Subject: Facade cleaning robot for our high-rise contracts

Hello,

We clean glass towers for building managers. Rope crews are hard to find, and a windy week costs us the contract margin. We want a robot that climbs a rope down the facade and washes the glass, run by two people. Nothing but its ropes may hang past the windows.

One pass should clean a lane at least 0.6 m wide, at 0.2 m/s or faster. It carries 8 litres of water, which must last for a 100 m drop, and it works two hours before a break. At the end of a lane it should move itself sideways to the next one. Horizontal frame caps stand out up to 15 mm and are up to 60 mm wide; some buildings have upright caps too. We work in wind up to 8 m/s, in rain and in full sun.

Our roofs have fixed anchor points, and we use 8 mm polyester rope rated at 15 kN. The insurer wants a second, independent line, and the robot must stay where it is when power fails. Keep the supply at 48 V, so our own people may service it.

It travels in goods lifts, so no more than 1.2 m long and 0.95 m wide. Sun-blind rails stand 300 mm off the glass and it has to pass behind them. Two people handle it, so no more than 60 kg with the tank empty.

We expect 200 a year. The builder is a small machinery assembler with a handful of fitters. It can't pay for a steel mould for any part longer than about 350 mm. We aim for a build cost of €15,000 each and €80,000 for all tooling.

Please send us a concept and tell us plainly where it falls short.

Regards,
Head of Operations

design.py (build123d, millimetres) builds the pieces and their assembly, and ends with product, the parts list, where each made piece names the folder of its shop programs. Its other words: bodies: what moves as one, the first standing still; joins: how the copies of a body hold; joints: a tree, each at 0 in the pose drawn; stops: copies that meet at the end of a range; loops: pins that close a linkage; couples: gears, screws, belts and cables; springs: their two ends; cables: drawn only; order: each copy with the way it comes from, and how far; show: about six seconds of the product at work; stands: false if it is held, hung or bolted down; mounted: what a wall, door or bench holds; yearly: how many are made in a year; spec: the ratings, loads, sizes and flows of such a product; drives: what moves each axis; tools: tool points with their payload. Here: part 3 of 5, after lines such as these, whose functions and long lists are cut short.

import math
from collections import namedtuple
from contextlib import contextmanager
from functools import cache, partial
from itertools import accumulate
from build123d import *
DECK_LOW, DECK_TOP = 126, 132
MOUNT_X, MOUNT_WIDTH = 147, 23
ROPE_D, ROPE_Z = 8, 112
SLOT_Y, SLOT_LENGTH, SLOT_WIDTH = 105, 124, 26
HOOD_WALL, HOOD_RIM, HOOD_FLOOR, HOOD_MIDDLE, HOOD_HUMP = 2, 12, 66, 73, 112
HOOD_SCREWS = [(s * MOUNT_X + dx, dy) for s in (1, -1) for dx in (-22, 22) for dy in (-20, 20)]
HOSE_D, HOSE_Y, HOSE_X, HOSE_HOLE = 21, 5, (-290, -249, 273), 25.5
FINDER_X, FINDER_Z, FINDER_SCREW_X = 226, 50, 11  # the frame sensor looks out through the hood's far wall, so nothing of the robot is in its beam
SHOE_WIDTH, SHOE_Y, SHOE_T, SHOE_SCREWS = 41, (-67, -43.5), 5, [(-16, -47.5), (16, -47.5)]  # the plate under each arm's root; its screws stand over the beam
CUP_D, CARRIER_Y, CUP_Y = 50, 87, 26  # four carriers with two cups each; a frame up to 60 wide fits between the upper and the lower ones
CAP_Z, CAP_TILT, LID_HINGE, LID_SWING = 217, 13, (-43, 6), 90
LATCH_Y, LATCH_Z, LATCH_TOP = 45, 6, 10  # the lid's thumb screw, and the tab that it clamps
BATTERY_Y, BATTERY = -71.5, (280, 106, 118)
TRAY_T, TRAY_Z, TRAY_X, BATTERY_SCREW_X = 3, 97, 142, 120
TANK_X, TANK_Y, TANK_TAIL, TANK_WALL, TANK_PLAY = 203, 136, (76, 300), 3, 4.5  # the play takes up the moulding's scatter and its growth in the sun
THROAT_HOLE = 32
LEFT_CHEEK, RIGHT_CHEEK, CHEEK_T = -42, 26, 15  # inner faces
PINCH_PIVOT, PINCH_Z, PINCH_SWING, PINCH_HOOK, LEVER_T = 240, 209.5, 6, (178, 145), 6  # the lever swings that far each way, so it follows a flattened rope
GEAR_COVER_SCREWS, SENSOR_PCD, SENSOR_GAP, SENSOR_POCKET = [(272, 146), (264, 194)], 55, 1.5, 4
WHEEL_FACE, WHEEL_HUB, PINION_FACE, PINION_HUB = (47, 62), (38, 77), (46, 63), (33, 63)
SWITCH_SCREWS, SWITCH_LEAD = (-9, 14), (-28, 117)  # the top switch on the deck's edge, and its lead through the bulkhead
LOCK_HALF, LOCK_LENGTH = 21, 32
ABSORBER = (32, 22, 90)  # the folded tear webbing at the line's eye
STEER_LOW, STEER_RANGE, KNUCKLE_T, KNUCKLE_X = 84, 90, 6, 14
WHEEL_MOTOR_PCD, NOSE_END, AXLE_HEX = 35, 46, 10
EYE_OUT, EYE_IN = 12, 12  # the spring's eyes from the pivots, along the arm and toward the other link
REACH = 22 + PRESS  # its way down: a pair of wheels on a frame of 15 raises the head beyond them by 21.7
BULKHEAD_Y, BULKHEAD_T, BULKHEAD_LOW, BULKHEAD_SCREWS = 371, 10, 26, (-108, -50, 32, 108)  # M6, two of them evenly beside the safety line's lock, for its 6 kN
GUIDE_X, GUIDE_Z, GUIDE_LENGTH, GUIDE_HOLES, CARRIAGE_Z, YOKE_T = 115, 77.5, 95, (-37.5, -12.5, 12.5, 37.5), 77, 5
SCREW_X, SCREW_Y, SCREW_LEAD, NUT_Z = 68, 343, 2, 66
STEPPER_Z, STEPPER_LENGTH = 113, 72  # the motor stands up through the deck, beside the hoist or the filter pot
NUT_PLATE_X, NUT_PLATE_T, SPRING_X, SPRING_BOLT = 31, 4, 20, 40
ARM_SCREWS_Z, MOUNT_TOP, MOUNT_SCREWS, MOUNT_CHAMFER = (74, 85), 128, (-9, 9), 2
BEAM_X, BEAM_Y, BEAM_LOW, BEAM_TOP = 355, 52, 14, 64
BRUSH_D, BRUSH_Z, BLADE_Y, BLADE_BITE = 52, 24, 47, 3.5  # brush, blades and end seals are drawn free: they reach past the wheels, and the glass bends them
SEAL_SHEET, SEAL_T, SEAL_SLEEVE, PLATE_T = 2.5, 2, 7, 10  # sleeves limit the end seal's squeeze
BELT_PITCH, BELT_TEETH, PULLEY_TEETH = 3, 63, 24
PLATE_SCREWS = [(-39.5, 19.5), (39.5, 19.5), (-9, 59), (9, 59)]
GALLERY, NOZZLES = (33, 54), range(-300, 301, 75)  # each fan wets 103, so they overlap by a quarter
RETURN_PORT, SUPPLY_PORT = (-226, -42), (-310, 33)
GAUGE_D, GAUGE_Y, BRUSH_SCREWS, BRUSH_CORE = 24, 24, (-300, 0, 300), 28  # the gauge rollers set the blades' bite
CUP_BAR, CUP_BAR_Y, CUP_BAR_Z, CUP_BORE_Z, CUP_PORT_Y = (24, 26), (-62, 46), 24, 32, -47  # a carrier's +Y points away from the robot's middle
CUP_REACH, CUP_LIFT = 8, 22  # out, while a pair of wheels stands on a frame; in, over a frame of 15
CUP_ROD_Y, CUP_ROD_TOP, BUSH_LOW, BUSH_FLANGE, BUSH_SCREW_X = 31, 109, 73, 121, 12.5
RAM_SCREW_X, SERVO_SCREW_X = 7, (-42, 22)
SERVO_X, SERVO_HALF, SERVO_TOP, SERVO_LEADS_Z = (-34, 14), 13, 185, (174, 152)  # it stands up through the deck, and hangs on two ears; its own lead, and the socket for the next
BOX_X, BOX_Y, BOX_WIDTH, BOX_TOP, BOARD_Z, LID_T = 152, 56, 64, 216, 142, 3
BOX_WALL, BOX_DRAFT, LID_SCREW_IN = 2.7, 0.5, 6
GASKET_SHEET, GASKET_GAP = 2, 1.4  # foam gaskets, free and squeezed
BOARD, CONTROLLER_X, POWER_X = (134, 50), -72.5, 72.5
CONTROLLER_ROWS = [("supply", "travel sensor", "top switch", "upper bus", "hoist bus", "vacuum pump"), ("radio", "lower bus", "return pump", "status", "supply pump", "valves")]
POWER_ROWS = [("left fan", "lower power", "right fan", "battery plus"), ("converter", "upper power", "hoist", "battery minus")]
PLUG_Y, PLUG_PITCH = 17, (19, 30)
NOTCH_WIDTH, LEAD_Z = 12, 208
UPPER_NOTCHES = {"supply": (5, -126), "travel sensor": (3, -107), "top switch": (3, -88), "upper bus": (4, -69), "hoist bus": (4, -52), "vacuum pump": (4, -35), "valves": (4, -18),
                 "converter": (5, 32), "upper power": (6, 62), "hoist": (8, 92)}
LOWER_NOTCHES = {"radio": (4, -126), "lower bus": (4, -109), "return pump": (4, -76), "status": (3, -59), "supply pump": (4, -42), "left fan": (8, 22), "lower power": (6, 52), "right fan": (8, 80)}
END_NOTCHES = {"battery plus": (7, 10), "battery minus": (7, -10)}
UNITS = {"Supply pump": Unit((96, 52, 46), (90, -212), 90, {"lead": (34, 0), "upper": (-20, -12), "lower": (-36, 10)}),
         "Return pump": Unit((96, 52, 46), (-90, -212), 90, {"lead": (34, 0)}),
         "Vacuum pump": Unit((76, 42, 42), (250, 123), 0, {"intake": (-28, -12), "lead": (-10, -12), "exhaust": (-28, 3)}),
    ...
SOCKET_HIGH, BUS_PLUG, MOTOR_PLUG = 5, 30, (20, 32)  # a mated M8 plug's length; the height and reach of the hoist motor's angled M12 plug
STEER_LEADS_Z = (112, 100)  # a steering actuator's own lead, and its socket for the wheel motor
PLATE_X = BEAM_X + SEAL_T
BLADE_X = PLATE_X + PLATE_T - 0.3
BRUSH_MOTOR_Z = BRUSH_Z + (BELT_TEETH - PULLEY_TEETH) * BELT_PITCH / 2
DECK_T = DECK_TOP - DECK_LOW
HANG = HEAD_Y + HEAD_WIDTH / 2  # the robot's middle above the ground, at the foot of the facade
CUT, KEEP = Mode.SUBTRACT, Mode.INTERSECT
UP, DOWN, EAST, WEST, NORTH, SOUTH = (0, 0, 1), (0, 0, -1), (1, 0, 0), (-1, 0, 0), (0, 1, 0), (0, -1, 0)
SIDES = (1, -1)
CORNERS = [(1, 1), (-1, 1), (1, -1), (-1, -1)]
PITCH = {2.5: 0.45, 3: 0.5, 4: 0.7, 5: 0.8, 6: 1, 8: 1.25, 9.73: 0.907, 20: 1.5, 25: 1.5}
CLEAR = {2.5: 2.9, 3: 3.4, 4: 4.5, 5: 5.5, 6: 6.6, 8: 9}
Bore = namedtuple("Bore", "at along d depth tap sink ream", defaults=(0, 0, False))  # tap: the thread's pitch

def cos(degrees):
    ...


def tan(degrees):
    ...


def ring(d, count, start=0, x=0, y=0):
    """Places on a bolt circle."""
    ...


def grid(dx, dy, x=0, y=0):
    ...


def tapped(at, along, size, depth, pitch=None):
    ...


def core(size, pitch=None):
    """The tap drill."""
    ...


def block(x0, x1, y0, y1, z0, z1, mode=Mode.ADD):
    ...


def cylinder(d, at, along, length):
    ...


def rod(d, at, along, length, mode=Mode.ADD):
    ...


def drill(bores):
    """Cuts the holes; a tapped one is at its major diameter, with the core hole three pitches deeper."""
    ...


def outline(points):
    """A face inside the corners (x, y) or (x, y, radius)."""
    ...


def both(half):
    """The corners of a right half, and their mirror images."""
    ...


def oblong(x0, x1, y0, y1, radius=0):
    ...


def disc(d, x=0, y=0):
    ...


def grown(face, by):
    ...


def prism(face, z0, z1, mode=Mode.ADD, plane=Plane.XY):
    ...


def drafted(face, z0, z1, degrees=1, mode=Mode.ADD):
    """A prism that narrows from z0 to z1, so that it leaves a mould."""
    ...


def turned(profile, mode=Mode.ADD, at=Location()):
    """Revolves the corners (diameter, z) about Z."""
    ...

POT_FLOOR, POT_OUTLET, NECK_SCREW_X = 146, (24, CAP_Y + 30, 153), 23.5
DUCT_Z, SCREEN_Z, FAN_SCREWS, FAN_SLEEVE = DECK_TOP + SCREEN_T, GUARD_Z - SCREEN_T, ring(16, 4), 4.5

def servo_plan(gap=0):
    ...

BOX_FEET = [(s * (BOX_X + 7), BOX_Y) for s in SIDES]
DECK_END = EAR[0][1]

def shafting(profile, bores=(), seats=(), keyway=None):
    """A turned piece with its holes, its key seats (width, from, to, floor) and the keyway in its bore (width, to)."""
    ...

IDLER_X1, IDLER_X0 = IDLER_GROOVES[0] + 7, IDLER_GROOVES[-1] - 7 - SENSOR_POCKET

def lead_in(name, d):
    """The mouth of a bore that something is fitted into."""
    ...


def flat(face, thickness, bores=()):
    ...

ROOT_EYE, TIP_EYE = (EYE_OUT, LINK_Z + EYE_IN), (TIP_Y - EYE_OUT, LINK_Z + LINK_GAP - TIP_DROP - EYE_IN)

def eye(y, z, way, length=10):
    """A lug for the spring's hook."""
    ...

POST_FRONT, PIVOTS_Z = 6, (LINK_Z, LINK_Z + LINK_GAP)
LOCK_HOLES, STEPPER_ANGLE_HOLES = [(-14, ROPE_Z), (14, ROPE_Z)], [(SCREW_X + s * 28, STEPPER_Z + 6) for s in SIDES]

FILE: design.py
# ================================================================ inside the heads
def beam_section():
    """Blade slots in both legs, the return gallery in the lower leg, and the spray gallery under the web."""
    y, low, top, web = BEAM_Y, BEAM_LOW, BEAM_TOP, BEAM_TOP - 3
    ribs = [(x, z, 1) for at in MOUNT_SCREWS[::-1] for x, z in ((at + 4.5, web), (at + 4.5, 54.5), (at - 4.5, 54.5), (at - 4.5, web))]
    body = outline([(-y, low, 1), (-y, top, 2), (y, top, 2), (y, low, 1), (35, low, 1), (35, 25, 1), (y - 2.5, 25, 1), (y - 2.5, web, 1), (40, web, 1), (40, 45, 2), (26, 45, 2), (26, web, 1), *ribs, (-34, web, 1), (-34, low, 1)])
    slots = [f for s in SIDES for f in (oblong(s * BLADE_Y - 1.2, s * BLADE_Y + 1.2, low - 1, 17), oblong(s * BLADE_Y - 2.7, s * BLADE_Y + 2.7, 16.5, 20, 0.5))]
    return body.cut(*slots, oblong(-y + 2.5, -36.5, 25, 56.5, 2), disc(6, *GALLERY)).face()


def beam_bores():
    bores = [tapped((x, y, BEAM_TOP), DOWN, 3, 4) for x, y in HOOD_SCREWS] + [tapped((s * MOUNT_X, y, BEAM_TOP), DOWN, 5, 11) for s in SIDES for y in MOUNT_SCREWS]
    bores += [tapped((*RETURN_PORT, BEAM_TOP), DOWN, 9.73, 9.5), tapped((*SUPPLY_PORT, BEAM_TOP), DOWN, 9.73, 7)]  # G1/8
    bores += [tapped((s * MOUNT_X + x, t * y, BEAM_TOP), DOWN, 3, 4) for s, t in CORNERS for x, y in SHOE_SCREWS]
    bores += [tapped((x, GALLERY[0], 45), UP, 5, 8.5) for x in NOZZLES] + [Bore((x, -41, BEAM_LOW), UP, 2, 13) for x in range(-325, 326, 50)]
    return bores + [tapped((s * BEAM_X, y, z), (-s, 0, 0), 4, 10) for s in SIDES for y, z in PLATE_SCREWS]


def make_head_beam():
    with BuildPart() as beam:
        prism(beam_section(), -BEAM_X, BEAM_X, plane=Plane.YZ)
        drill(beam_bores())
    return beam.part


def blade_section():
    return outline(both([(2.5, 19.8), (2.5, 16.6), (1.1, 16.6), (1.1, 3 - BLADE_BITE), (0.3, -BLADE_BITE)]))


def make_blade():
    with BuildPart() as blade:
        prism(blade_section(), -BLADE_X, BLADE_X, plane=Plane.YZ)
    return blade.part


def seal_face():
    blades = [Pos(s * BLADE_Y, 0) * outline(both([(2.5, 19.8), (2.5, 16.6), (1.1, 16.6), (1.1, -2)])) for s in SIDES]
    return oblong(-BEAM_Y - 1, BEAM_Y + 1, -1, BEAM_TOP, 2).cut(disc(24, 0, BRUSH_Z), *blades, *[disc(SEAL_SLEEVE - 0.2, y, z) for y, z in PLATE_SCREWS]).face()


def make_end_seal():
    return flat(seal_face(), SEAL_SHEET)


def plate_face():
    """The blades pass its notches; with a lower screw and its washer taken off, a blade is drawn out under the hood's rim."""
    return outline(both([(23, 105, 20), (23, 63.5, 5), (BEAM_Y + 1, 63.5, 3), (BEAM_Y + 1, 22, 1), (BLADE_Y - 3.5, 22, 4.3), (BLADE_Y - 3.5, 6, 4)]))


PLATE_SEATS = [("6001 bearing seat", 27.98, 0, BRUSH_Z, 8), ("stub's way", 24, 0, BRUSH_Z, PLATE_T), ("motor recess", 36.4, 0, BRUSH_MOTOR_Z, 6), ("motor pilot", 22, 0, BRUSH_MOTOR_Z, PLATE_T)]
PLATE_BORES = [Bore((0, y, z), EAST, CLEAR[4], PLATE_T + 1) for y, z in PLATE_SCREWS] + [Bore((0, y, z), EAST, CLEAR[3], PLATE_T + 1) for y, z in ring(28, 4, 45, 0, BRUSH_MOTOR_Z)]
PLATE_BORES += [tapped((0, GAUGE_Y, GAUGE_D / 2), EAST, 5, PLATE_T + 1)]
GAUGE_ROLLER = [(6.1, 9.8), (GAUGE_D - 2, 9.8), (GAUGE_D, 8.8), (GAUGE_D, 3), (GAUGE_D - 2, 2), (10, 2), (10, 0.2), (6.1, 0.2)]


def make_end_plate():
    with BuildPart() as plate:
        prism(plate_face(), 0, PLATE_T, plane=Plane.YZ)
        drill([Bore((0, y, z), EAST, d, depth, sink=lead_in(name, d)) for name, d, y, z, depth in PLATE_SEATS])
        drill(PLATE_BORES)
    return plate.part


def make_gauge_roller():
    return shafting(GAUGE_ROLLER)


TUBE_X, CROSS_PIN_X, END_FLOAT = PLATE_X - 6, PLATE_X - 16, 1.5  # the idle stub slides in the tube, so the bearings are not forced
STUB = [(0, 30), (7, 30), (7.98, 29.5), (7.98, 8), (11.4, 8), (12.01, 7.7), (12.01, 0), (15, 0), (15, -3), (19.6, -3), (19.6, -6), (15.9, -6), (15.9, -25), (14.9, -26), (0, -26)]
STUB_BORES = [Bore((0, 9, CROSS_PIN_X - PLATE_X), SOUTH, 3, 19)]
STUB_FLAT = (3.2, 11, 19)  # height over the axis, from, to
TUBE_BORES = [Bore((0, 11, z), SOUTH, d, 23) for z, d in [(CROSS_PIN_X, 3), (-CROSS_PIN_X, 3 + 2 * END_FLOAT)] + [(z, CLEAR[4]) for z in BRUSH_SCREWS]]


def make_brush_stub():
    with BuildPart() as stub:
        add(shafting(STUB, STUB_BORES))
        block(STUB_FLAT[0], 5, -5, 5, *STUB_FLAT[1:], CUT)
    return stub.part


def make_brush_tube():
    return shafting([(16, END_FLOAT - TUBE_X), (20, END_FLOAT - TUBE_X), (20, TUBE_X), (16, TUBE_X)], TUBE_BORES)


# ================================================================ cup carriers
BAR_TOP = CUP_BAR_Z + CUP_BAR[1]
CUP_BAR_BORES = ([tapped((0, y, CUP_BORE_Z), (0, s, 0), 8, 10.5) for y, s in zip(CUP_BAR_Y, SIDES)] + [Bore((s * RAM_SCREW_X, 0, CUP_BAR_Z), UP, CLEAR[3], CUP_BAR[1] + 1) for s in SIDES]
                 + [tapped((0, s * CUP_Y, CUP_BAR_Z), UP, 9.73, 8) for s in SIDES] + [tapped((0, s * CUP_ROD_Y, BAR_TOP), DOWN, 6, 8.5) for s in SIDES]
                 + [tapped((0, CUP_PORT_Y, BAR_TOP), DOWN, 9.73, 8), Bore((0, CUP_PORT_Y, BAR_TOP), DOWN, 5, BAR_TOP - CUP_BORE_Z)])
CUP_ROD = [(0, CUP_ROD_TOP), (8.4, CUP_ROD_TOP), (10, CUP_ROD_TOP - 0.8), (10, BAR_TOP), (0, BAR_TOP)]
CUP_ROD_BORES = [tapped((0, 0, BAR_TOP), UP, 6, 11), Bore((-6, 0, BAR_TOP + 19), EAST, 3, 12)]  # the last: for a tommy bar
CUP_BUSH = [(10.2, DECK_TOP - 1), (13, DECK_TOP - 1), (13.9, DECK_TOP - 1.5), (13.9, DECK_LOW), (34, DECK_LOW), (34, BUSH_FLANGE), (16, BUSH_FLANGE), (16, BUSH_LOW), (10.2, BUSH_LOW)]
CUP_BUSH_BORES = [Bore((s * BUSH_SCREW_X, 0, DECK_LOW), DOWN, CLEAR[4], 6) for s in SIDES]


def cup_bar_section():
    return oblong(-CUP_BAR[0] / 2, CUP_BAR[0] / 2, CUP_BAR_Z, BAR_TOP, 2).cut(disc(core(8), 0, CUP_BORE_Z)).face()


def make_cup_bar():
    with BuildPart() as bar:
        prism(cup_bar_section(), -CUP_BAR_Y[1], -CUP_BAR_Y[0], plane=Plane.XZ)
        drill(CUP_BAR_BORES)
    return bar.part


def make_cup_rod():
    return shafting(CUP_ROD, CUP_ROD_BORES)


def make_cup_bush():
    return shafting(CUP_BUSH, CUP_BUSH_BORES)


# ================================================================ springs: wire, outside, active coils, free length, fitted length
ARM_SPRING_ENDS = [Vector(0, *ROOT_EYE), Vector(0, *TIP_EYE)]
HEAD_SPRING = (1.2, 11.5, 12, 54, SPRING_BOLT - NUT_PLATE_T)  # a pair presses a head on with 61 N
ARM_SPRING = (1.6, 10, 44, 88, (ARM_SPRING_ENDS[1] - ARM_SPRING_ENDS[0]).length)
HOOK_OVER = 2.2  # a hook's wire from the axis of its anchor pin
PINCH_SPRING = (2, 14, 16, 55, PINCH_Z - PINCH_HOOK[1] + 2 * HOOK_OVER)  # the roller presses on the rope with 120 N


def coil(wire, outside, _, free, fitted):
    return shafting([(outside - 2 * wire, 0), (outside, 0), (outside, fitted), (outside - 2 * wire, fitted)])


def make_head_spring():
    return coil(*HEAD_SPRING)


def make_arm_spring():
    return coil(*ARM_SPRING)


def make_pinch_spring():
    return coil(*PINCH_SPRING)


# ================================================================ control box and boards
def laid_out(rows, pitch):
    return {name: ((k - (len(row) - 1) / 2) * pitch, t * PLUG_Y) for row, t in zip(rows, SIDES) for k, name in enumerate(row)}


BOARD_HOLES = grid(BOARD[0] - 9, BOARD[1] - 9) + [(0, 0)]
LID_SCREWS = [(k * (BOX_X - LID_SCREW_IN), t * (BOX_WIDTH / 2 - LID_SCREW_IN)) for k in (-1, 0, 1) for t in SIDES]
BOARD_SCREWS = [(x + at, y) for at in (CONTROLLER_X, POWER_X) for x, y in BOARD_HOLES]
CONTROLLER_PLUGS, POWER_PLUGS = (laid_out(rows, pitch) for rows, pitch in zip((CONTROLLER_ROWS, POWER_ROWS), PLUG_PITCH))
PLUGS = {name: (x + at, y) for plugs, at in ((CONTROLLER_PLUGS, CONTROLLER_X), (POWER_PLUGS, POWER_X)) for name, (x, y) in plugs.items()}
NOTCH_WALL = round(BOX_WALL + (BOX_TOP + DECK_TOP - 2 * LEAD_Z) * tan(BOX_DRAFT), 1)
NOTCH_IN = BOX_WALL + (BOX_TOP - LEAD_Z) * tan(BOX_DRAFT) - NOTCH_WALL / 2
# name: the lead's diameter, and the middle of its notch, with Z outward and Y toward the lid
NOTCHES = {name: (d, Plane((x, t * (BOX_WIDTH / 2 - NOTCH_IN), LEAD_Z), (-t, 0, 0), (0, t, 0))) for row, t in ((UPPER_NOTCHES, 1), (LOWER_NOTCHES, -1)) for name, (d, x) in row.items()}
NOTCHES |= {name: (d, Plane((BOX_X - NOTCH_IN, y, LEAD_Z), NORTH, EAST)) for name, (d, y) in END_NOTCHES.items()}
LID_TOP = BOX_TOP + GASKET_GAP + LID_T


def box_plan():
    return oblong(-BOX_X, BOX_X, -BOX_WIDTH / 2, BOX_WIDTH / 2, 5)


def notch_face(lip=0):
    half, high = NOTCH_WIDTH / 2 + lip, BOX_TOP - LEAD_Z
    return outline(both([(half + high * tan(2), high), (half - half * tan(2), -half, half - 1)]))


def make_control_box():
    with BuildPart() as box:
        drafted(box_plan(), DECK_TOP, BOX_TOP, BOX_DRAFT)
        drafted(oblong(-BOX_X - 14, BOX_X + 14, -8, 8, 5), DECK_TOP, DECK_TOP + 3)
        drafted(grown(box_plan(), -BOX_WALL), BOX_TOP, DECK_TOP + 2.5, BOX_DRAFT, CUT)
        for _, middle in NOTCHES.values():
            prism(notch_face(), -BOX_WALL, BOX_WALL, CUT, middle)
        for x, y in LID_SCREWS:
            drafted(disc(11.4, x, y), DECK_TOP, BOX_TOP, BOX_DRAFT)
            drafted(disc(5, x, y), BOX_TOP, BOX_TOP + GASKET_GAP)  # the lid is screwed down on these
            drafted(disc(7.4, x, y), DECK_TOP, BOX_TOP - 13, BOX_DRAFT, CUT)
            drafted(disc(2.36, x, y), BOX_TOP + GASKET_GAP, BOX_TOP - 10, BOX_DRAFT, CUT)
        for x, y in BOARD_SCREWS:
            drafted(disc(6.4, x, y), DECK_TOP, BOARD_Z)
        drill([Bore((x, y, BOARD_Z), DOWN, 2.3, 8.6) for x, y in BOARD_SCREWS])
        drill([Bore((x, 0, DECK_TOP), UP, CLEAR[4], 5) for x, _ in BOX_FEET])
    return box.part


def box_gasket_face():
    inside = grown(box_plan(), -4).cut(*[disc(10, x, y) for x, y in LID_SCREWS])
    return box_plan().cut(inside, *[disc(5.2, x, y) for x, y in LID_SCREWS]).face()


def make_box_gasket():
    return flat(box_gasket_face(), GASKET_SHEET)


BOX_LID_BORES = [Bore((x, y, LID_T), DOWN, 3.2, LID_T + 1) for x, y in LID_SCREWS]


def make_box_lid():
    return flat(box_plan(), LID_T, BOX_LID_BORES)


def board_face():
    return oblong(-BOARD[0] / 2, BOARD[0] / 2, -BOARD[1] / 2, BOARD[1] / 2, 2)


def board():
    return flat(board_face(), 1.6, [Bore((x, y, 0), UP, 3.2, 2) for x, y in BOARD_HOLES])


def make_controller_board():
    return board()


def make_power_board():
    return board()


# ================================================================ bought parts, drawn to their outer sizes
def hexagon(across, z0, z1, mode=Mode.ADD):
    prism(outline(ring(across / cos(30), 6)), z0, z1, mode)


def screw(kind, d, length):
    key = {2.5: 2, 3: 2.5, 4: 3, 5: 4, 6: 5, 8: 6}.get(d, d * 0.6)
    heads = {"ISO4762": [(1.5 * d + 1 - 0.25 * (d < 3), 0), (1.5 * d + 1 - 0.25 * (d < 3), d), (0, d)], "ISO7380": [(1.9 * d, 0), (1.9 * d, 0.1 * d), (1.5 * d, 0.38 * d), (0.8 * d, 0.55 * d), (0, 0.55 * d)],
             "ISO10642": [(2.24 * d, 0), (0, 0)], "TAPPING": [(1.9 * d, 0), (1.9 * d, 0.48 * d), (1.25 * d, 0.83 * d), (0, 0.83 * d)], "ISO4026": [(0, 0)]}[kind]
    tip = [(0, -length), (0.2 * d, -length), (d, 0.8 * d - length)] if kind == "TAPPING" else [(0, -length), (0.78 * d, -length), (d, 0.11 * d - length)]
    with BuildPart() as part:
        turned(tip + [(d, -0.62 * d * (kind == "ISO10642"))] + heads)
        hexagon(key * (1 if kind == "ISO4762" else 0.7), heads[-1][1] - 0.45 * d, heads[-1][1], CUT)
    return part.part


def shoulder_screw(d, length, thread, long):
    """The shoulder's end is on z = 0."""
    with BuildPart() as part:
        turned([(0, -long), (thread, -long), (thread, 0), (d - 0.02, 0), (d - 0.02, length), (1.5 * d + 1, length), (1.5 * d + 1, length + d / 2 + 1.5), (0, length + d / 2 + 1.5)])
        hexagon(d / 2, length + 0.3 * d, length + d, CUT)
    return part.part


def washer(bore, outside, thickness):
    return shafting([(bore, 0), (outside, 0), (outside, thickness), (bore, thickness)])


def pin(d, length, bore=0):
    return shafting([(bore, 0), (0.8 * d, 0), (d, 0.3), (d, length - 0.3), (0.8 * d, length), (bore, length)])


ANCHOR_NECK = 3.5  # from the end on z = 0


def anchor_pin(length):
    a, b = ANCHOR_NECK - 1, ANCHOR_NECK + 1
    return shafting([(0, 0), (3.4, 0), (4, 0.3), (4, a), (2.8, a), (2.8, b), (4, b), (4, length - 0.3), (3.4, length), (0, length)])


def spring_eye():
    """Its shoulder is on y = 0."""
    with BuildPart() as part:
        eye(EYE_OUT - POST_FRONT, 0, 1, 5.5)
        rod(6, (0, 0, 0), NORTH, 2.5)
        rod(4, (0, 0, 0), SOUTH, 8)
    return part.part


def thumb_screw():
    with BuildPart() as part:
        turned([(0, -LATCH_TOP), (3.2, -LATCH_TOP), (4, 0.4 - LATCH_TOP), (4, 0), (16, 0, 0.5), (16, 3.5, 0.5), (0, 3.5)])
        add([cylinder(1, (x, y, 0), UP, 3.5) for x, y in ring(16.4, 30)], mode=CUT)
    return part.part


def dome_plug():
    return shafting([(22, 3.2), (24, 3.2), (24.6, 4.5), (24.6, 10), (21, 10), (20, 9.2), (18, 9.2), (17, 10.5), (0, 11), (0, 7.5), (22, 7.5)])


def key(width, length):
    return flat(oblong(-length / 2, length / 2, -width / 2, width / 2, width / 2 - 0.001), width)


BEARINGS = {"6004": (20, 27, 42, 12), "6001": (12, 17.1, 28, 8), "6801": (12, 14.9, 21, 5)}


def inner_ring(name):
    bore, split, _, width = BEARINGS[name]
    return shafting([(bore + 0.6, 0), (split, 0), (split, width), (bore + 0.6, width), (bore, width - 0.3), (bore, 0.3)])


def outer_ring(name):
    _, split, outside, width = BEARINGS[name]
    return shafting([(split + 0.1, 0), (outside - 0.6, 0), (outside, 0.3), (outside, width - 0.3), (outside - 0.6, width), (split + 0.1, width)])


def nut(d, across, height):
    with BuildPart() as part:
        hexagon(across, 0, height)
        rod(d, (0, 0, 0), UP, height, CUT)
    return part.part


def torus(middle, cord):
    with BuildPart() as part:
        Torus(middle / 2, cord / 2)
    return part.part


def brick(length, width, height, radius=1):
    return flat(oblong(-length / 2, length / 2, -width / 2, width / 2, radius), height)


def grommet(bore, hole, outside, wall):
    """Its groove runs down from z = 0."""
    return shafting([(bore, 2.5), (outside, 2.5, 1), (outside, 0), (hole, 0), (hole, -wall), (hole + 2, -wall), (hole, -wall - 2), (bore, -wall - 2)])


def anchor():
    """A sewn eye on a thimble, over the disc that the top switch sees; the rope leaves it at the origin, toward -Z."""
    with BuildPart() as part:
        turned([(0, 0), (70, 0), (70, 3), (19, 6), (19, 44), (0, 44)])
        with Locations(Pos(0, 0, 57) * Rot(90, 0, 0)):
            Torus(17, 5)
    return part.part


def safety_anchor():
    """A sewn eye on a thimble, over a pack of tear webbing that limits the pull in a fall; the line leaves it at the origin, toward -Z."""
    width, thickness, length = ABSORBER
    with BuildPart() as part:
        prism(oblong(-width / 2, width / 2, -thickness / 2, thickness / 2, 6), 0, length)
        with Locations(Pos(0, 0, length + 13) * Rot(90, 0, 0)):
            Torus(17, 5)
    return part.part


# holes that are tapped in bought units: at, along, size, depth, and the pitch if it is fine
HOIST_MOTOR_THREADS = [((x, y, RIGHT_CHEEK), DOWN, 5, 12) for x, y in ring(70, 4, 45)]
HOIST_OUTPUT_THREADS = [((0, 0, PINION_HUB[1] - 0.2), DOWN, 5, 13)]
STEER_CASE_THREADS = [((x, y, DECK_LOW), DOWN, 3, 8) for x, y in ring(36, 4, 45)]
STEER_OUTPUT_THREADS = [((x, y, STEER_LOW), UP, 3, 7.5) for x, y in ring(20, 3, 180)]
WHEEL_MOTOR_THREADS = [((x, y, 8), DOWN, 3, 7) for x, y in ring(WHEEL_MOTOR_PCD, 4, 45)]
BRUSH_MOTOR_THREADS = [((x, y, 0), DOWN, 3, 7) for x, y in ring(28, 4, 45)]
STEPPER_THREADS = [((x, y, STEPPER_Z), UP, 3, 5) for x, y in grid(31, 31)]
CARRIAGE_THREADS = [((x, y, 13), DOWN, 3, 3.5) for x, y in grid(20, 15)]
LOCK_THREADS = [((x, BULKHEAD_Y, z), SOUTH, 5, 12) for x, z in LOCK_HOLES]
PULLEY_THREADS = [((8, 0, 3.75), WEST, 4, 4)]
SERVO_THREADS = [((x, 0, DECK_LOW), DOWN, 4, 8) for x in SERVO_SCREW_X]
RAM_THREADS = [((s * RAM_SCREW_X, 0, BAR_TOP), UP, 3, 10.5) for s in SIDES]
FINDER_THREADS = [((s * FINDER_SCREW_X, 0, 0), DOWN, 3, 7.5) for s in SIDES]
STEER_SOCKET, SERVO_SOCKET = [((-25 - SOCKET_HIGH, 0, STEER_LEADS_Z[1]), EAST, 8, 7.5, 1)], [((SERVO_X[0], 0, SERVO_LEADS_Z[1]), EAST, 8, 7.5, 1)]  # M8 x 1, IEC 61076-2-104
LAMP_SOCKET = (-38, 0, -5.5)
LAMP_THREADS = [(LAMP_SOCKET, WEST, 8, 7.5, 1)]
BATTERY_SOCKET, BATTERY_PLUG = (95, -38.5, 98), 38
BATTERY_THREADS = [(BATTERY_SOCKET, WEST, 18, 7.5, 1)]
HOIST_OUTLETS = {"motor": (8, 36, RIGHT_CHEEK - 110), "encoder": (-8, 36, RIGHT_CHEEK - 186)}
STEPPER_OUTLET, FINDER_OUTLET = (10, -21, STEPPER_Z + STEPPER_LENGTH - 12), (22 + SOCKET_HIGH, 0, -5)


def plain(threads):
    return [Bore(*t) for t in threads]


def hoist_motor():
    """Gearbox, servo, brake and encoder in a row, on a 60 square flange."""
    z = RIGHT_CHEEK
    with BuildPart() as part:
        for z0, z1, corner_radius in ((z - 16, z, 4), (z - 62, z - 16, 28), (z - 80, z - 62, 4), (z - 150, z - 80, 9), (z - 184, z - 150, 5), (z - 205, z - 184, 14)):
            prism(oblong(-30, 30, -30, 30, corner_radius), z0, z1)
        rod(50, (0, 0, z), UP, 3)
        for x, y, end in HOIST_OUTLETS.values():  # its potted leads leave along its top
            block(x - 7, x + 7, y - 8, y + 5, end - 18, end)
        drill(plain(HOIST_MOTOR_THREADS) + [Bore((0, 0, z + 3), DOWN, 18.2, 13)])
    return part.part


def hoist_motor_shaft():
    shoulder_z, end = PINION_HUB[0], PINION_HUB[1] - 0.2
    with BuildPart() as part:
        turned([(0, 16.2), (18, 16.2), (18, shoulder_z), (14, shoulder_z), (14, end), (0, end)])
        block(4, 9, -2.5, 2.5, end - 27, end - 2)
        drill(plain(HOIST_OUTPUT_THREADS))
    return part.part


def steering_case():
    with BuildPart() as part:
        turned([(32.4, 88), (48, 88), (50, 89), (50, DECK_LOW), (0, DECK_LOW), (0, 94), (32.4, 94)])
        for z in STEER_LEADS_Z:
            rod(10, (-18, 0, z), WEST, 7 + SOCKET_HIGH)
        drill(plain(STEER_CASE_THREADS + STEER_SOCKET))
    return part.part


def steering_output():
    return shafting([(0, STEER_LOW - 4), (5.98, STEER_LOW - 4), (5.98, STEER_LOW), (32, STEER_LOW), (32, 93.8), (0, 93.8)], plain(STEER_OUTPUT_THREADS))


def gear_motor(d, face, length, threads):
    with BuildPart() as part:
        turned([(8.2, face + 2), (21.96, face + 2), (21.96, face), (d, face), (d, face - 36), (d - 1, face - 36), (d - 1, face - length, 2), (10, face - length), (10, face - length - 3), (0, face - length - 3), (0, face - 6), (8.2, face - 6)])
        drill(plain(threads))
    return part.part


def flatted_shaft(z0, z1):
    with BuildPart() as part:
        turned([(0, z0), (7.98, z0), (7.98, z1 - 0.4), (7.2, z1), (0, z1)])
        block(STUB_FLAT[0], 5, -5, 5, z1 - 15, z1, CUT)
    return part.part


def keyed_shaft(z0, z1):
    with BuildPart() as part:
        turned([(0, z0), (7.98, z0), (7.98, z1 - 0.4), (7.2, z1), (0, z1)])
        prism(oblong(-1.49, 1.49, z1 - 14, z1 - 0.5, 1.48), 2, 5.2, plane=Plane.YZ)
    return part.part

PISTON_Z = BUSH_LOW + 3 + CUP_REACH


def cup_servo():
    with BuildPart() as part:
        prism(servo_plan(), BUSH_LOW, SERVO_TOP)
        prism(oblong(SERVO_SCREW_X[0] - 5, SERVO_SCREW_X[1] + 5, -5, 5, 4), DECK_LOW - 9, DECK_LOW)
        block(SERVO_X[0], SERVO_X[0] + SOCKET_HIGH, -SERVO_HALF, SERVO_HALF, DECK_TOP + 8, SERVO_TOP, CUT)
        for z in SERVO_LEADS_Z:
            rod(10, (SERVO_X[0], 0, z), EAST, SOCKET_HIGH)
        turned([(0, BUSH_LOW), (20.1, BUSH_LOW), (20.1, PISTON_Z - CUP_REACH), (22.1, PISTON_Z - CUP_REACH), (22.1, PISTON_Z + 6 + CUP_LIFT), (0, PISTON_Z + 6 + CUP_LIFT)], CUT)
        drill(plain(SERVO_THREADS + SERVO_SOCKET))
    return part.part


def cup_ram():
    return shafting([(0, BAR_TOP), (20, BAR_TOP), (20, PISTON_Z), (22, PISTON_Z), (22, PISTON_Z + 6), (0, PISTON_Z + 6)], plain(RAM_THREADS))


def frame_sensor():
    """Its face is on z = 0, and its lens reaches through the hood."""
    with BuildPart() as part:
        prism(oblong(-22, 22, -10, 10, 2), -10, 0)
        rod(9, (0, 0, 0), UP, HOOD_WALL)
        rod(6, FINDER_OUTLET, WEST, 2 * SOCKET_HIGH)
        drill(plain(FINDER_THREADS))
    return part.part


def slit_grommet(bore):
    with BuildPart() as part:
        prism(notch_face(0.1), -NOTCH_WALL / 2, NOTCH_WALL / 2)
        for s in SIDES:
            prism(notch_face(1.5), s * NOTCH_WALL / 2, s * (NOTCH_WALL / 2 + 1.5))
        rod(bore, (0, 0, -5), UP, 10, CUT)
    return part.part


def bus_plug():
    return shafting([(0, -6), (8, -6), (8, 0), (10, 0), (10, 8), (9, 8), (9, BUS_PLUG - 8), (6, BUS_PLUG), (0, BUS_PLUG)])


def power_plug():
    high, reach = MOTOR_PLUG
    with BuildPart() as part:
        turned([(0, -6), (12, -6), (12, 0), (16, 0), (16, 10), (14, 10), (14, high), (0, high)])
        turned([(0, -8), (15, -8, 5), (15, reach - 10), (9, reach), (0, reach)], at=Pos(0, 0, high) * Rot(-90, 0, 0))
    return part.part


def stepper():
    """Motor, encoder and driver in a row."""
    with BuildPart() as part:
        prism(oblong(-21, 21, -21, 21, 4), STEPPER_Z, STEPPER_Z + STEPPER_LENGTH)
        rod(22, (0, 0, STEPPER_Z), DOWN, 2)
        block(-21, 21, -21, SOCKET_HIGH - 21, STEPPER_OUTLET[2] - 8, STEPPER_Z + STEPPER_LENGTH, CUT)
        rod(9, STEPPER_OUTLET, NORTH, SOCKET_HIGH)
        drill(plain(STEPPER_THREADS) + [Bore((0, 0, STEPPER_Z - 2), UP, 8.2, 12)])
    return part.part


def lead_screw():
    return shafting([(0, NUT_Z - REACH - 8), (8, NUT_Z - REACH - 8), (8, STEPPER_Z + 9.8), (0, STEPPER_Z + 9.8)])


def lead_nut():
    return shafting([(8.1, NUT_Z - 7.5), (10.2, NUT_Z - 7.5), (10.2, NUT_Z), (22, NUT_Z), (22, NUT_Z + 3.5), (8.1, NUT_Z + 3.5)], [Bore((x, y, NUT_Z), UP, CLEAR[3], 3.5) for x, y in ring(16, 4, 45)])


def guide_section(gap):
    return outline(both([(6 + gap, 8 + gap), (6 + gap, 6.4), (5 + gap, 5.4), (5 + gap, 4.6), (6 + gap, 3.6), (6 + gap, 0)]))


def guide_rail():
    with BuildPart() as part:
        prism(guide_section(0), -GUIDE_LENGTH / 2, GUIDE_LENGTH / 2, plane=Plane.XZ)
        drill([Bore((0, y, 8), DOWN, 3.5, 8) for y in GUIDE_HOLES])
        drill([Bore((0, y, 8), DOWN, 6, 4.5) for y in GUIDE_HOLES])
    return part.part


def carriage():
    with BuildPart() as part:
        block(-13.5, 13.5, -17.35, 17.35, 3, 13)
        prism(guide_section(0.03), -20, 20, CUT, Plane.XZ)
        drill(plain(CARRIAGE_THREADS))
    return part.part


def rope_lock():
    with BuildPart() as part:
        prism(oblong(-LOCK_HALF, LOCK_HALF, ROPE_Z - 8.5, 152, 5), -BULKHEAD_Y, LOCK_LENGTH - BULKHEAD_Y, plane=Plane.XZ)
        rod(16, (8, BULKHEAD_Y - 14, 152), UP, 14)  # release knob
        drill(plain(LOCK_THREADS) + [Bore((0, BULKHEAD_Y, ROPE_Z), SOUTH, ROPE_D + 2, LOCK_LENGTH)])
    return part.part


PULLEY_D = PULLEY_TEETH * BELT_PITCH / math.pi - 0.76


def pulley():
    with BuildPart() as part:
        turned([(8, 0), (16, 0), (16, 7.5), (26, 7.5), (26, 8.7), (PULLEY_D, 8.7), (PULLEY_D, 19), (26, 19), (26, 20.2), (8, 20.2)])
        add([cylinder(2, (x, y, 8.7), UP, 10.3) for x, y in ring(PULLEY_D - 0.5, PULLEY_TEETH)], mode=CUT)
        drill([Bore((8, 0, 3.75), WEST, 4, 5)])
    return part.part


def belt():
    """Its teeth lie in the pulleys' grooves, and are left undrawn"""
    inner, outer = (oblong(-r, r, BRUSH_Z - r, BRUSH_MOTOR_Z + r, r - 0.001) for r in (PULLEY_D / 2, PULLEY_D / 2 + 1.2))
    return flat(outer.cut(inner).face(), 9)


def brush():
    """One of the two half shells that are screwed round the tube."""
    with BuildPart() as part:
        turned([(20, END_FLOAT - TUBE_X), (BRUSH_D, END_FLOAT - TUBE_X), (BRUSH_D, TUBE_X - END_FLOAT), (20, TUBE_X - END_FLOAT)])
        add([Solid.make_box(14, 4, 2 * TUBE_X, Plane((BRUSH_CORE / 2, -2, -TUBE_X))).rotate(Axis.Z, k * 30) for k in range(7)], mode=CUT)  # between the rows of bristles
        block(-30, 30, -30, 0.3, -TUBE_X, TUBE_X, CUT)
        drill([Bore((0, BRUSH_CORE / 2, z), NORTH, 11, 14) for z in BRUSH_SCREWS])
        drill([Bore((0, 0, z), NORTH, CLEAR[4], 15) for z in BRUSH_SCREWS])
    return part.part


def nozzle():
    with BuildPart() as part:
        hexagon(8, 0, 5)
        turned([(0, -5), (5, -5), (5, 0), (5.5, 5), (4, 9), (0, 9)])
        rod(0.8, (0, 0, -5), UP, 14, CUT)
    return part.part


ELBOWS = {6: (12.8, 14, 21), 8: (15, 15, 23.5)}  # tube: body, height of its axis, reach


def elbow(tube):
    body, high, reach = ELBOWS[tube]
    with BuildPart() as part:
        hexagon(13, 0, 5)
        turned([(0, -6), (9.73, -6), (9.73, 5), (11, 5), (11, high), (0, high)])
        turned([(0, -body / 2), (body, -body / 2, body / 2 - 1), (body, reach - 2.5), (body - 2, reach - 2.5), (body - 2, reach), (0, reach)], at=Pos(0, 0, high) * Rot(0, 90, 0))
        drill([Bore((0, 0, -6), UP, 0.7 * tube, high + 6), Bore((reach, 0, high), WEST, 0.75 * tube, reach + 3)])
    return part.part


def cup():
    """Drawn as it stands on the glass under vacuum; free, its lip is 6 further out"""
    with BuildPart() as part:
        hexagon(14, CUP_BAR_Z - 5, CUP_BAR_Z)
        turned([(0, CUP_BAR_Z + 7), (9.73, CUP_BAR_Z + 7), (9.73, 19.5), (24, 19.5), (46, 15, 0.8), (46, 12.6, 0.8), (33, 8.5, 1), (CUP_D, 1), (CUP_D, 0), (CUP_D - 4, 0), (28, 8.5, 2), (41, 13.8), (23, 17), (0, 17)])
        rod(5, (0, 0, 10), UP, 25, CUT)
    return part.part


def gland():
    with BuildPart() as part:
        hexagon(29, 0, 7)
        turned([(0, -10), (20, -10), (20, 7), (27, 7), (27, 13, 2), (23, 16), (0, 16)])
        rod(14, (0, 0, -10), UP, 26, CUT)
    return part.part


def hood_gland():
    with BuildPart() as part:
        hexagon(29, 0, 5)
        turned([(0, -9), (25, -9), (25, 7, 1.5), (0, 7)])
        rod(HOSE_D + 0.2, (0, 0, -9), UP, 16, CUT)
    return part.part


def ball_unit():
    with BuildPart() as part:
        turned([(0, 17), (22, 17), (22, 8), (26, 8), (26, 6.5), (16, 4), (0, 4)])
        with Locations((0, 0, 7.5)):
            Sphere(7.5)
    return part.part


WING_LENGTH = 35


def wing_screw():
    with BuildPart() as part:
        turned([(0, -WING_LENGTH), (4, -WING_LENGTH), (4, 0), (7, 0), (6, 4), (0, 4)])
        prism(outline(both([(2.5, 4), (7, 9, 1.5), (10, 6, 1.5), (3, 0.5)])), -0.9, 0.9, plane=Plane.XZ)
    return part.part


def battery():
    length, width, height = BATTERY
    with BuildPart() as part:
        prism(oblong(-length / 2, length / 2, -width / 2, width / 2, 6), 0, height)
        chamfer(part.faces().sort_by(Axis.Z)[0].edges(), 3)
        prism(oblong(-55, 55, -22, 22, 8), height - 22, height, CUT)
        block(-55, 55, -7, 7, height - 7, height)  # handle
        block(BATTERY_SOCKET[0] - SOCKET_HIGH, length / 2, -width / 2, -20, 82, height, CUT)  # a step, where a hand reaches the plug
        rod(22, BATTERY_SOCKET, WEST, SOCKET_HIGH)
        drill([Bore((s * BATTERY_SCREW_X, 0, height), DOWN, 14, height - 7) for s in SIDES])
        drill([Bore((s * BATTERY_SCREW_X, 0, 0), UP, CLEAR[4], 7) for s in SIDES] + plain(BATTERY_THREADS))
    return part.part


def battery_plug():
    return shafting([(0, -6), (18, -6), (18, 0), (24, 0), (24, 14), (22, 14), (22, BATTERY_PLUG, 1), (0, BATTERY_PLUG)])


def unit_threads(name):
    """Its sockets: M8 x 1, IEC 61076-2-104, and M12 x 1, IEC 61076-2-111."""
    return [((x, y, UNITS[name].size[2] + SOCKET_HIGH), DOWN, 12 if use == "motor" else 8, 7.5, 1) for use, (x, y) in UNITS[name].sockets.items()]


def unit(name):
    length, width, height = UNITS[name].size
    with BuildPart() as part:
        prism(oblong(-length / 2 - 12, length / 2 + 12, -8, 8, 4), 0, 3)
        if "pump" in name:
            prism(oblong(-length / 2, 0, -width / 2, width / 2, 6), 0, height)
            rod(height - 3, (0, 0, height / 2 + 1), EAST, length / 2)
        else:
            prism(oblong(-length / 2, length / 2, -width / 2, width / 2, 3), 0, height)
        for x, y in UNITS[name].outlets.values():
            rod(10, (x, y, height / 2), UP, height / 2 + SOCKET_HIGH)
        for at, along, size, *_ in unit_threads(name):
            rod(size + 3, at, along, SOCKET_HIGH)
        if name in ("Supply pump", "Return pump"):
            rod(10, (-33, -32, 36), NORTH, 64)
            rod(10, (-14, 0, 20), NORTH, 32)
        drill([Bore((s * (length / 2 + 6), 0, 0), UP, CLEAR[4], 3) for s in SIDES] + plain(unit_threads(name)))
    return part.part


def stop_button():
    return shafting([(0, -30), (22, -30), (22, 0), (58, 0), (60, 11), (55, 11), (52, 3), (40, 3), (40, 12, 4), (0, 13)])


def cartridge():
    """The closed lid bears on its handle."""
    top = CAP_Z - POT_FLOOR - 2.1
    return shafting([(12, 0), (30, 0), (30, 54), (6, 54), (6, top), (0, top), (0, 51), (12, 51)])


SENSOR_REACH = IDLER_X0 - SENSOR_GAP - (LEFT_CHEEK - CHEEK_T)


def sensor():
    return shafting([(0, -SENSOR_REACH), (8, -SENSOR_REACH), (8, 10), (5.5, 10), (5.5, 14), (0, 14)])


def tank_fitting(bore, outside):
    """Its rubber sleeve is squeezed in a hole of 12, and its lip catches under the wall."""
    return shafting([(bore, -7), (11, -7), (14, -TANK_WALL - 0.2), (12.8, -TANK_WALL - 0.2), (12.8, 0), (18, 0), (18, 3), (outside, 3), (outside, 14), (bore, 14)])


def throat_seal():
    """Its fold lets the pipe stand 2 off the middle of the tank's hole."""
    hole, wall = THROAT_HOLE + 0.4, TANK_WALL
    return shafting([(15.2, -3), (15.2, 7), (27.6, 7), (27.6, 2.5), (hole + 6, 2.5), (hole + 6, 0), (hole, 0), (hole, -wall), (hole + 2, -wall), (hole, -wall - 2), (24.6, -wall - 2), (24.6, 5.5), (19.6, 5.5), (19.6, -3)])


def status_lamp():
    with BuildPart() as part:
        add(brick(SLOT_LENGTH - 4.8, SLOT_WIDTH - 4.8, 4, 8.6))
        block(-52, LAMP_SOCKET[0], -5.5, 5.5, 2 * LAMP_SOCKET[2], 0)
        drill(plain(LAMP_THREADS))
    return part.part


def top_switch():
    with BuildPart() as part:
        block(-17, 20, DECK_END, DECK_END + 3, DECK_LOW + 0.2, DECK_TOP + 1)
        block(-4, 8, DECK_END, DECK_END + 6.5, DECK_LOW + 0.2, DECK_TOP + 5)
        drill([Bore((x, DECK_END, DECK_LOW + DECK_T / 2), NORTH, CLEAR[2.5], 3) for x in SWITCH_SCREWS])
    return part.part


# ================================================================ the pieces' list
WALL = Pos(0, 0, HANG) * Rot(90, 0, 0)
BLUE, WHITE, BLACK, DARK, BRIGHT = "#55aaf0 paint", "#f1f1f1 paint", "#26272a paint", "#2e2f33 plastic", "aluminium"
ANODISED = "#38393d anodised"
PIECES = {}


def made(material, finish, *names):
    for name in names:
        PIECES[name] = {"folder": name.lower().replace(" ", "_"), "material": material, "finish": finish}


def bought(name, sold_as, finish=None, material=None, grams=None, threads=(), male=False, **more):
    entry = {"bought": sold_as, "finish": finish, "material": material, "grams": grams, **more}
    entry["threads"] = [{"male": male, "d": b.d, "pitch": b.tap or PITCH[b.d], "from": list(b.at), "to": list(Vector(b.at) + Vector(b.along) * b.depth)} for b in plain(threads)]
    PIECES[name] = {k: v for k, v in entry.items() if v}


made("ABS", BLUE, "Shell", "Upper hood", "Lower hood")
made("ABS", WHITE, "Cover")
made("ABS", DARK, "Belly pan")
made("PA12", WHITE, "Main hatch", "Top hatch")
made("PA12", DARK, "Top bow", "Middle bow", "Latch bow", "Hatch catch", "Nose block", "Gear cover", "Lower bar", "Filter pot", "Filler neck", "Filler lid", "Upper rope guide", "Lower rope guide", "Right arm tip", "Left arm tip", "Tube holder")
made("ASA", DARK, "Shell block", "Right corner bracket", "Left corner bracket", "Hub cap")
made("PA6-GF30", DARK, "Link", "Fan guard")
made("PC-ABS V0", DARK, "Control box")
made("PC", "#101012 plastic", "Slot lens")
made("aluminium 6061-T6", ANODISED, "Deck", "Bulkhead", "Yoke", "End plate", "Rim", "Fan duct", "Axle housing", "Knuckle", "Stepper angle", "Nut angle", "Nut plate", "Rail", "Arm root", "Arm shoe", "Exit fork")
made("aluminium 6061-T6", BRIGHT, "Post", "Brush tube", "Idler")
made("aluminium 6061-T6", BLUE, "Mount arm")
made("aluminium 7075-T6", ANODISED, "Right cheek", "Left cheek")
made("aluminium 6063-T6", ANODISED, "Head beam", "Cup bar")
made("aluminium 5052-H32", BRIGHT, "Battery tray", "Tank strap", "Box lid")
made("stainless steel 304", "stainless steel", "Entry bracket", "Pinch lever", "Head spring", "Pinch spring", "Line tube")
made("stainless steel 304", "blackened steel", "Arm spring", "Fan screen")
made("stainless steel 303", "stainless steel", "Idler pin", "Axle", "Brush stub", "Cup rod")
made("alloy steel 42CrMo4", "nickel", "Hoist shaft", "Sheave", "Gear wheel", "Pinion")
made("acetal (POM)", "white plastic", "Large entry roller", "Small entry roller", "Exit roller", "Pinch roller", "Gauge roller", "Cup bush")
made("acetal (POM)", DARK, "Foot")
made("rubber EPDM", "black rubber", "Tyre", "Blade", "End seal")
made("foam", "black rubber", "Neck gasket", "Box gasket", "Tank pad")
made("HDPE", "#e4e6e0 plastic", "Tank")
made("FR4", "green", "Controller board", "Power board")

INOX = "stainless steel 304"
HOIST_MOTOR = "sealed servo gear motor 48 V 400 W 3000 rpm with potted leads, encoder, spring-applied brake 1.5 N m and planetary gearbox 25:1"
STEERING = "sealed steering actuator 48 V 30 W, strain wave 100:1, 5 N m and 11 at its peak, with absolute encoder, CAN driver and output bearing"
WHEEL_MOTOR = "sealed brushless planetary gear motor 42 mm, 48 V 30 W, 60:1, 50 rpm, 3 N m, with keyed shaft, encoder and CAN driver"
BRUSH_MOTOR = "sealed brushless planetary gear motor 36 mm, 48 V 60 W, 14:1, 350 rpm, 1.2 N m, with CAN driver"
LIFT_MOTOR = "sealed closed-loop lead screw stepper motor NEMA 17, IP67, 72 long with its encoder and CAN driver, 48 V 15 W, stainless Tr8 x 2, with dry-running polymer nut"
CUP_SERVO = "sealed self-locking linear servo actuator 48 V 10 W, IP67, 30 stroke, 113 long when closed, 200 N, 15 mm/s, with CAN driver, a bus lead and a bus socket"
FAN_MOTOR = "brushless ducted fan motor 48 V 700 W 30000 rpm with 7-blade rotor 78 mm"
JUNCTION = "sealed junction block for 48 V 16 A, 24 V and CAN, two potted inlet leads and eight fused M8 ways, the spare ones blanked"
GUIDE = "stainless profile rail and carriage miniature 12, 95 long, with end and side wipers"
bought("Rope anchor", "sewn eye with thimble and striker disc on the polyester rope 8 mm, 15 kN", "#e9e6df plastic", "polyester", 55)
bought("Safety line anchor", "sewn eye with thimble and an energy absorber that tears at 2.5 kN, on the polyester safety rope 8 mm, 15 kN", DARK, "polyester", 90)
bought("Hoist motor", HOIST_MOTOR, BLACK, "aluminium and steel", 2500, HOIST_MOTOR_THREADS)
bought("Hoist motor shaft", HOIST_MOTOR, "steel", "steel C45", 90, HOIST_OUTPUT_THREADS)
bought("Steering actuator", STEERING, BLACK, "aluminium and steel", 230, STEER_CASE_THREADS + STEER_SOCKET)
bought("Steering output", STEERING, "steel", "steel", 50, STEER_OUTPUT_THREADS)
bought("Wheel motor", WHEEL_MOTOR, BLACK, "aluminium and steel", 480, WHEEL_MOTOR_THREADS)
bought("Wheel motor shaft", WHEEL_MOTOR, "steel", INOX, 10)
bought("Brush motor", BRUSH_MOTOR, BLACK, "aluminium and steel", 360, BRUSH_MOTOR_THREADS)
bought("Brush motor shaft", BRUSH_MOTOR, "steel", INOX, 10)
bought("Lift motor", LIFT_MOTOR, BLACK, "aluminium and steel", 480, STEPPER_THREADS)
bought("Lift screw", LIFT_MOTOR, "steel", INOX, 32)
bought("Lift nut", LIFT_MOTOR, "white plastic", "acetal (POM)", 2)
bought("Cup servo", CUP_SERVO, BLACK, "aluminium and steel", 300, SERVO_THREADS + SERVO_SOCKET)
bought("Cup servo ram", CUP_SERVO, "steel", "aluminium 6061", 30, RAM_THREADS)
bought("Fan motor", FAN_MOTOR, BLACK, "aluminium and steel", 170, [((x, y, SCREEN_Z), DOWN, 3, 6) for x, y in FAN_SCREWS])
bought("Right fan rotor", FAN_MOTOR, DARK, "PA6-GF30", 35)
bought("Left fan rotor", FAN_MOTOR, DARK, "PA6-GF30", 35)
bought("Guide rail", GUIDE, "ground steel", "stainless steel 420", 61)
bought("Carriage", GUIDE, "ground steel", "stainless steel 420", 34, CARRIAGE_THREADS)
bought("Rope lock", "overspeed rope lock for 8 mm rope, 6 kN, with hand release", "stainless steel", INOX, 330, LOCK_THREADS)
bought("Top switch", "sealed photoelectric limit switch 24 V 0.5 W, IP67, opens at 200 mm", "#e8e2c8 plastic", "PBT", 4)
bought("Frame sensor", "sealed laser distance sensor 24 V 1 W, IP67, 1 m, beam tilted 10 degrees toward the glass, with CAN", DARK, "PBT", 20, FINDER_THREADS)
bought("Pulley", "timing pulley HTD 3M, 24 teeth, 9 mm belt, bore 8", "aluminium", "aluminium 6061", 14, PULLEY_THREADS)
bought("Belt", "timing belt HTD 3M, 9 wide, endless, 189 long", "black rubber", "rubber", 4, flexible=True)
bought("Brush", "half shell of a nylon bristle roller 52 x 699, bore 20", "#d9dde2 plastic", "PA6", 150)
bought("Nozzle", "flat fan nozzle 110 degrees, M5, 0.1 l/min", "stainless steel", INOX, 3, [((0, 0, 0), DOWN, 5, 5)], True)
for tube in ELBOWS:
    bought(f"Elbow {tube}", f"push-in elbow G1/8, {tube} mm tube, swivelling, 10 bar", "nickel", "nickel-plated brass", 9, [((0, 0, 0), DOWN, 9.73, 6)], True)
bought("Suction cup", "bellows vacuum cup 50 mm, 10 mm stroke, with a PTFE sliding lip and a self-closing flow valve, G1/8 male, 85 N at 0.5 bar", "black rubber", "rubber NBR", 30, [((0, 0, CUP_BAR_Z), UP, 9.73, 7)], True)
bought("Hose gland", "conduit gland M20 x 1.5 for 21 mm conduit", DARK, "PA6", 12, [((0, 0, 0), DOWN, 20, 10)], True)
bought("Hood gland", "pass-through conduit gland M25 x 1.5 for 21 mm conduit", DARK, "PA6", 6, [((0, 0, 0), DOWN, 25, 9)], True)
bought("Gland nut", "gland lock nut M25 x 1.5", DARK, "PA6", 3, [((0, 0, 0), UP, 25, 5)])
bought("Bus plug", "keyed circular plug M8, 60 V 4 A, IP67, moulded onto its lead", DARK, "PBT", 6, [((0, 0, 0), DOWN, 8, 6, 1)], True)
bought("Power plug", "keyed angled circular plug M12, 63 V 16 A, IP67, moulded onto its lead", DARK, "PBT", 22, [((0, 0, 0), DOWN, 12, 6, 1)], True)
for bore, _ in NOTCHES.values():
    bought(f"Slit grommet {bore}", f"slit slide-in rubber grommet for a {bore} mm cable in a {NOTCH_WIDTH} mm notch", "black rubber", "rubber EPDM", 1)
bought("Ball unit", "press-in ball transfer unit 22 with a 15 mm acetal ball and a toothed retaining ring", DARK, "acetal (POM)", 9)
bought("Wing screw", "wing screw DIN 316 M4x35", "stainless steel", INOX, 5, [((0, 0, 0), DOWN, 4, WING_LENGTH)], True)
bought("Thumb screw", "flat knurled thumb screw DIN 653 M4 x 10, head 16", "blackened steel", INOX, 6, [((0, 0, 0), DOWN, 4, LATCH_TOP)], True)
bought("Spring eye", "screw-in anchor for an extension spring, M4 x 8, with eye", "blackened steel", INOX, 2, [((0, 0, 0), SOUTH, 4, 8)], True)
bought("Battery", "lithium battery pack 48 V 22 Ah with protection board, thermistor and 60 A fuse", "#3a3d44 plastic", "PC-ABS V0", 6400, BATTERY_THREADS)
bought("Battery plug", "keyed two-pole screw-lock plug 60 V 80 A, IP67", DARK, "PBT", 35, [((0, 0, 0), DOWN, 18, 6, 1)], True)
bought("Stop button", "emergency stop button 22 mm with guard collar, IP67", DARK, "PA6", 70, [((0, 0, 0), DOWN, 22, 12, 1)], True)
bought("Stop button nut", "panel nut M22 x 1", DARK, "PA6", 3, [((0, 0, 0), UP, 22, 5, 1)])
bought("Tank fitting", "push-in tank connector for 8 mm tube, with a rubber sleeve", "black rubber", "rubber EPDM", 4)
bought("Tank vent", "push-in tank breather with a float valve, a 0.1 bar relief valve and a rubber sleeve, 40 l/min", "black rubber", "rubber EPDM", 5)
bought("Throat seal", "rubber pipe grommet with a folded diaphragm, for a 16 mm pipe in a 32 mm hole", "black rubber", "rubber EPDM", 6)
bought("Filter cartridge", "pleated filter cartridge 30 x 54, bore 12, 50 micron", "white plastic", "PP", 25)
bought("Side lamp", "sealed LED marker strip 10 to 60 V 1 W", "#15161a plastic", "PC", 4)
bought("Status lamp", "sealed LED status bar 24 V 2 W with an M8 socket", "clear", "PC", 9, LAMP_THREADS)
bought("Filter seal", "ORING 8.5x2", "black rubber", "rubber EPDM")
bought("Lid seal", "ORING 32x2.5", "black rubber", "rubber EPDM")
bought("Magnet", "MAGNET 8x3")
bought("Fan cap", "rubber blanking plug 24", "black rubber", "rubber EPDM", 2)
bought("Deck grommet", "rubber grommet 6 x 12 for a 6 mm wall", "black rubber", "rubber EPDM", 1)
bought("Tube grommet", "rubber grommet 10 x 16 for a 6 mm wall", "black rubber", "rubber EPDM", 1.5)
bought("Cable bush", "rubber cable bush 5 x 7", "black rubber", "rubber EPDM", 0.3)
bought("Travel sensor", "inductive sensor M8 x 1, 2 mm on all metals, 24 V 0.3 W, IP67", "stainless steel", INOX, 12, [((0, 0, 10), DOWN, 8, SENSOR_REACH + 10, 1)], True)
bought("Nut M8", "ISO4035 M8x1", "stainless steel", INOX)
bought("Port insert", "knurled bond-in insert G1/8, 13 x 9", "brass", "brass", 5, [((0, 0, 9), DOWN, 9.73, 9)])
bought("Clinch nut", "CLINCH M4", "stainless steel", INOX)
bought("Nut M4", "ISO4032 M4", "stainless steel", INOX)
bought("Lock nut", "ISO7040 M6", "stainless steel", INOX)
for name, sold_as, grams in (("Supply pump", "diaphragm water pump 24 V 25 W, 2 l/min, 4 bar, with two solenoid outlet valves 24 V 2 W", 520), ("Return pump", "self-priming twin-head diaphragm pump 24 V 25 W, 6 l/min, with an inlet for each head", 520),
                             ("Vacuum pump", "diaphragm vacuum pump for air and water, EPDM membrane, 24 V 15 W, 15 l/min, 0.7 bar", 300), ("Valve block", "sealed vacuum valve terminal 24 V 8 W with CAN, four media-separated 3/2 valves and four wet pressure sensors", 280),
                             ("Hoist drive", "sealed servo drive 48 V 15 A, 30 A peak, with brake output, limit input, safe torque off and CAN", 250), ("Converter", "sealed DC-DC converter 48 V to 24 V, 10 A", 220),
                             ("Contactor", "sealed DC contactor 48 V 100 A with precharge, a 2 A fuse for its coil and auxiliary contact, and a 0 V terminal", 190), ("Radio", "radio module 2.4 GHz 24 V 2 W with tilt sensor and CAN", 70),
                             ("Right fan controller", "sealed brushless controller 48 V 25 A with CAN", 60), ("Left fan controller", "sealed brushless controller 48 V 25 A with CAN", 60),
                             ("Upper bus junction", JUNCTION, 100), ("Lower bus junction", JUNCTION, 100)):
    bought(name, sold_as, "#44474d plastic", "aluminium and PBT", grams, unit_threads(name))
for name in BEARINGS:
    bought(f"Bearing {name} inner", f"BEARING {name}", "stainless steel")
    bought(f"Bearing {name} outer", f"BEARING {name}", "stainless steel")

# ================================================================ assembly, step by step
PLACES, BODIES, JOINS, JOINTS, STOPS, LOOPS, COUPLES, SPRINGS, DRIVES, STANDARD = {}, {"roof": [], "frame": []}, [], [], [], [], [], [], [], {}
STEPS = [[]]
HERE = Location()
FASTENERS = {"ISO4762": "Cap screw", "ISO7380": "Button screw", "ISO10642": "Countersunk screw", "ISO4026": "Set screw", "TAPPING": "Tapping screw"}


def way(v, base=HERE):
    """A direction in base's frame, as the product stands."""
    return [round(c, 5) for c in (WALL * base * Pos(*v)).position - (WALL * base).position]


def spot(p, base=HERE):
    return [round(c, 3) for c in (WALL * base * Pos(*p)).position]


def aim(at, along, x=None):
    return Plane(origin=at, x_dir=x, z_dir=along).location


def fit(name, place=HERE, body="frame", side=UP, travel=60, join=None, to=None, **more):
    """Puts one copy in, from that side of its own frame; with side None, in one step with the last."""
    PLACES.setdefault(name, []).append(place)
    copy = f"{name}-{len(PLACES[name])}"
    BODIES.setdefault(body, []).append(copy)
    if side is None:
        STEPS[-1][-1]["put"].append(copy)
    else:
        STEPS[-1].append({"put": [copy], **(more or ({"from": way(side, place), "travel": travel} if STEPS[-1] else {}))})
    if join:
        JOINS.append([copy, to, join])
    return copy


@contextmanager
def group(name, side, travel, base=HERE):
    STEPS.append([])
    yield
    steps = STEPS.pop()
    STEPS[-1] += [{"group": name, "steps": steps}, {"put": [f"@{name}"], **({"from": way(side, base), "travel": travel} if STEPS[-1] else {})}]


def screws(kind, d, length, spots, side=UP, base=HERE, body="frame", travel=0):
    """Stainless screws, driven from that side; those in metal go in with medium threadlocker."""
    size = f"{'M' * (kind != 'TAPPING')}{d}x{length}"
    name = f"{FASTENERS[kind]} {size}"
    bought(name, f"{kind} {size}", "blackened steel", INOX)
    STANDARD[name] = partial(screw, kind, d, length)
    return [fit(name, base * aim(p, side), body, None if k else UP, travel or length + 2) for k, p in enumerate(spots)]


def standard(name, sold_as, shape, place, body="frame", threads=(), material=INOX, **how):
    bought(name, sold_as, "stainless steel" if material == INOX else "steel", material, threads=threads, male=True)
    STANDARD[name] = shape
    return fit(name, place, body, **how)


def dowel(d, length, place, body, to, side=UP, join="press"):
    return standard(f"Pin {d}x{length}", f"ISO2338 {d}x{length}", partial(pin, d, length), place, body, side=side, travel=length + 2, join=join, to=to)


def spring_pin(d, length, place, body, to, side=UP):
    return standard(f"Spring pin {d}x{length}", f"coiled spring pin ISO 8750 {d} x {length}", partial(pin, d, length, 0.4 * d), place, body, side=side, travel=length + 2, join="press", to=to)


def spring_anchor(length, place, body, to):
    standard(f"Spring anchor 4x{length}", f"grooved pin with neck DIN 1469 C 4 x {length}", partial(anchor_pin, length), place, body, side=DOWN, travel=length + 2, join="press", to=to)


def shoulder(d, length, thread, long, place, body="frame"):
    return standard(f"Shoulder screw {d}x{length}", f"shoulder screw {d} x {length}, M{thread}, thread {long} long", partial(shoulder_screw, d, length, thread, long), place, body, [((0, 0, 0), DOWN, thread, long)], travel=length + long + 2)
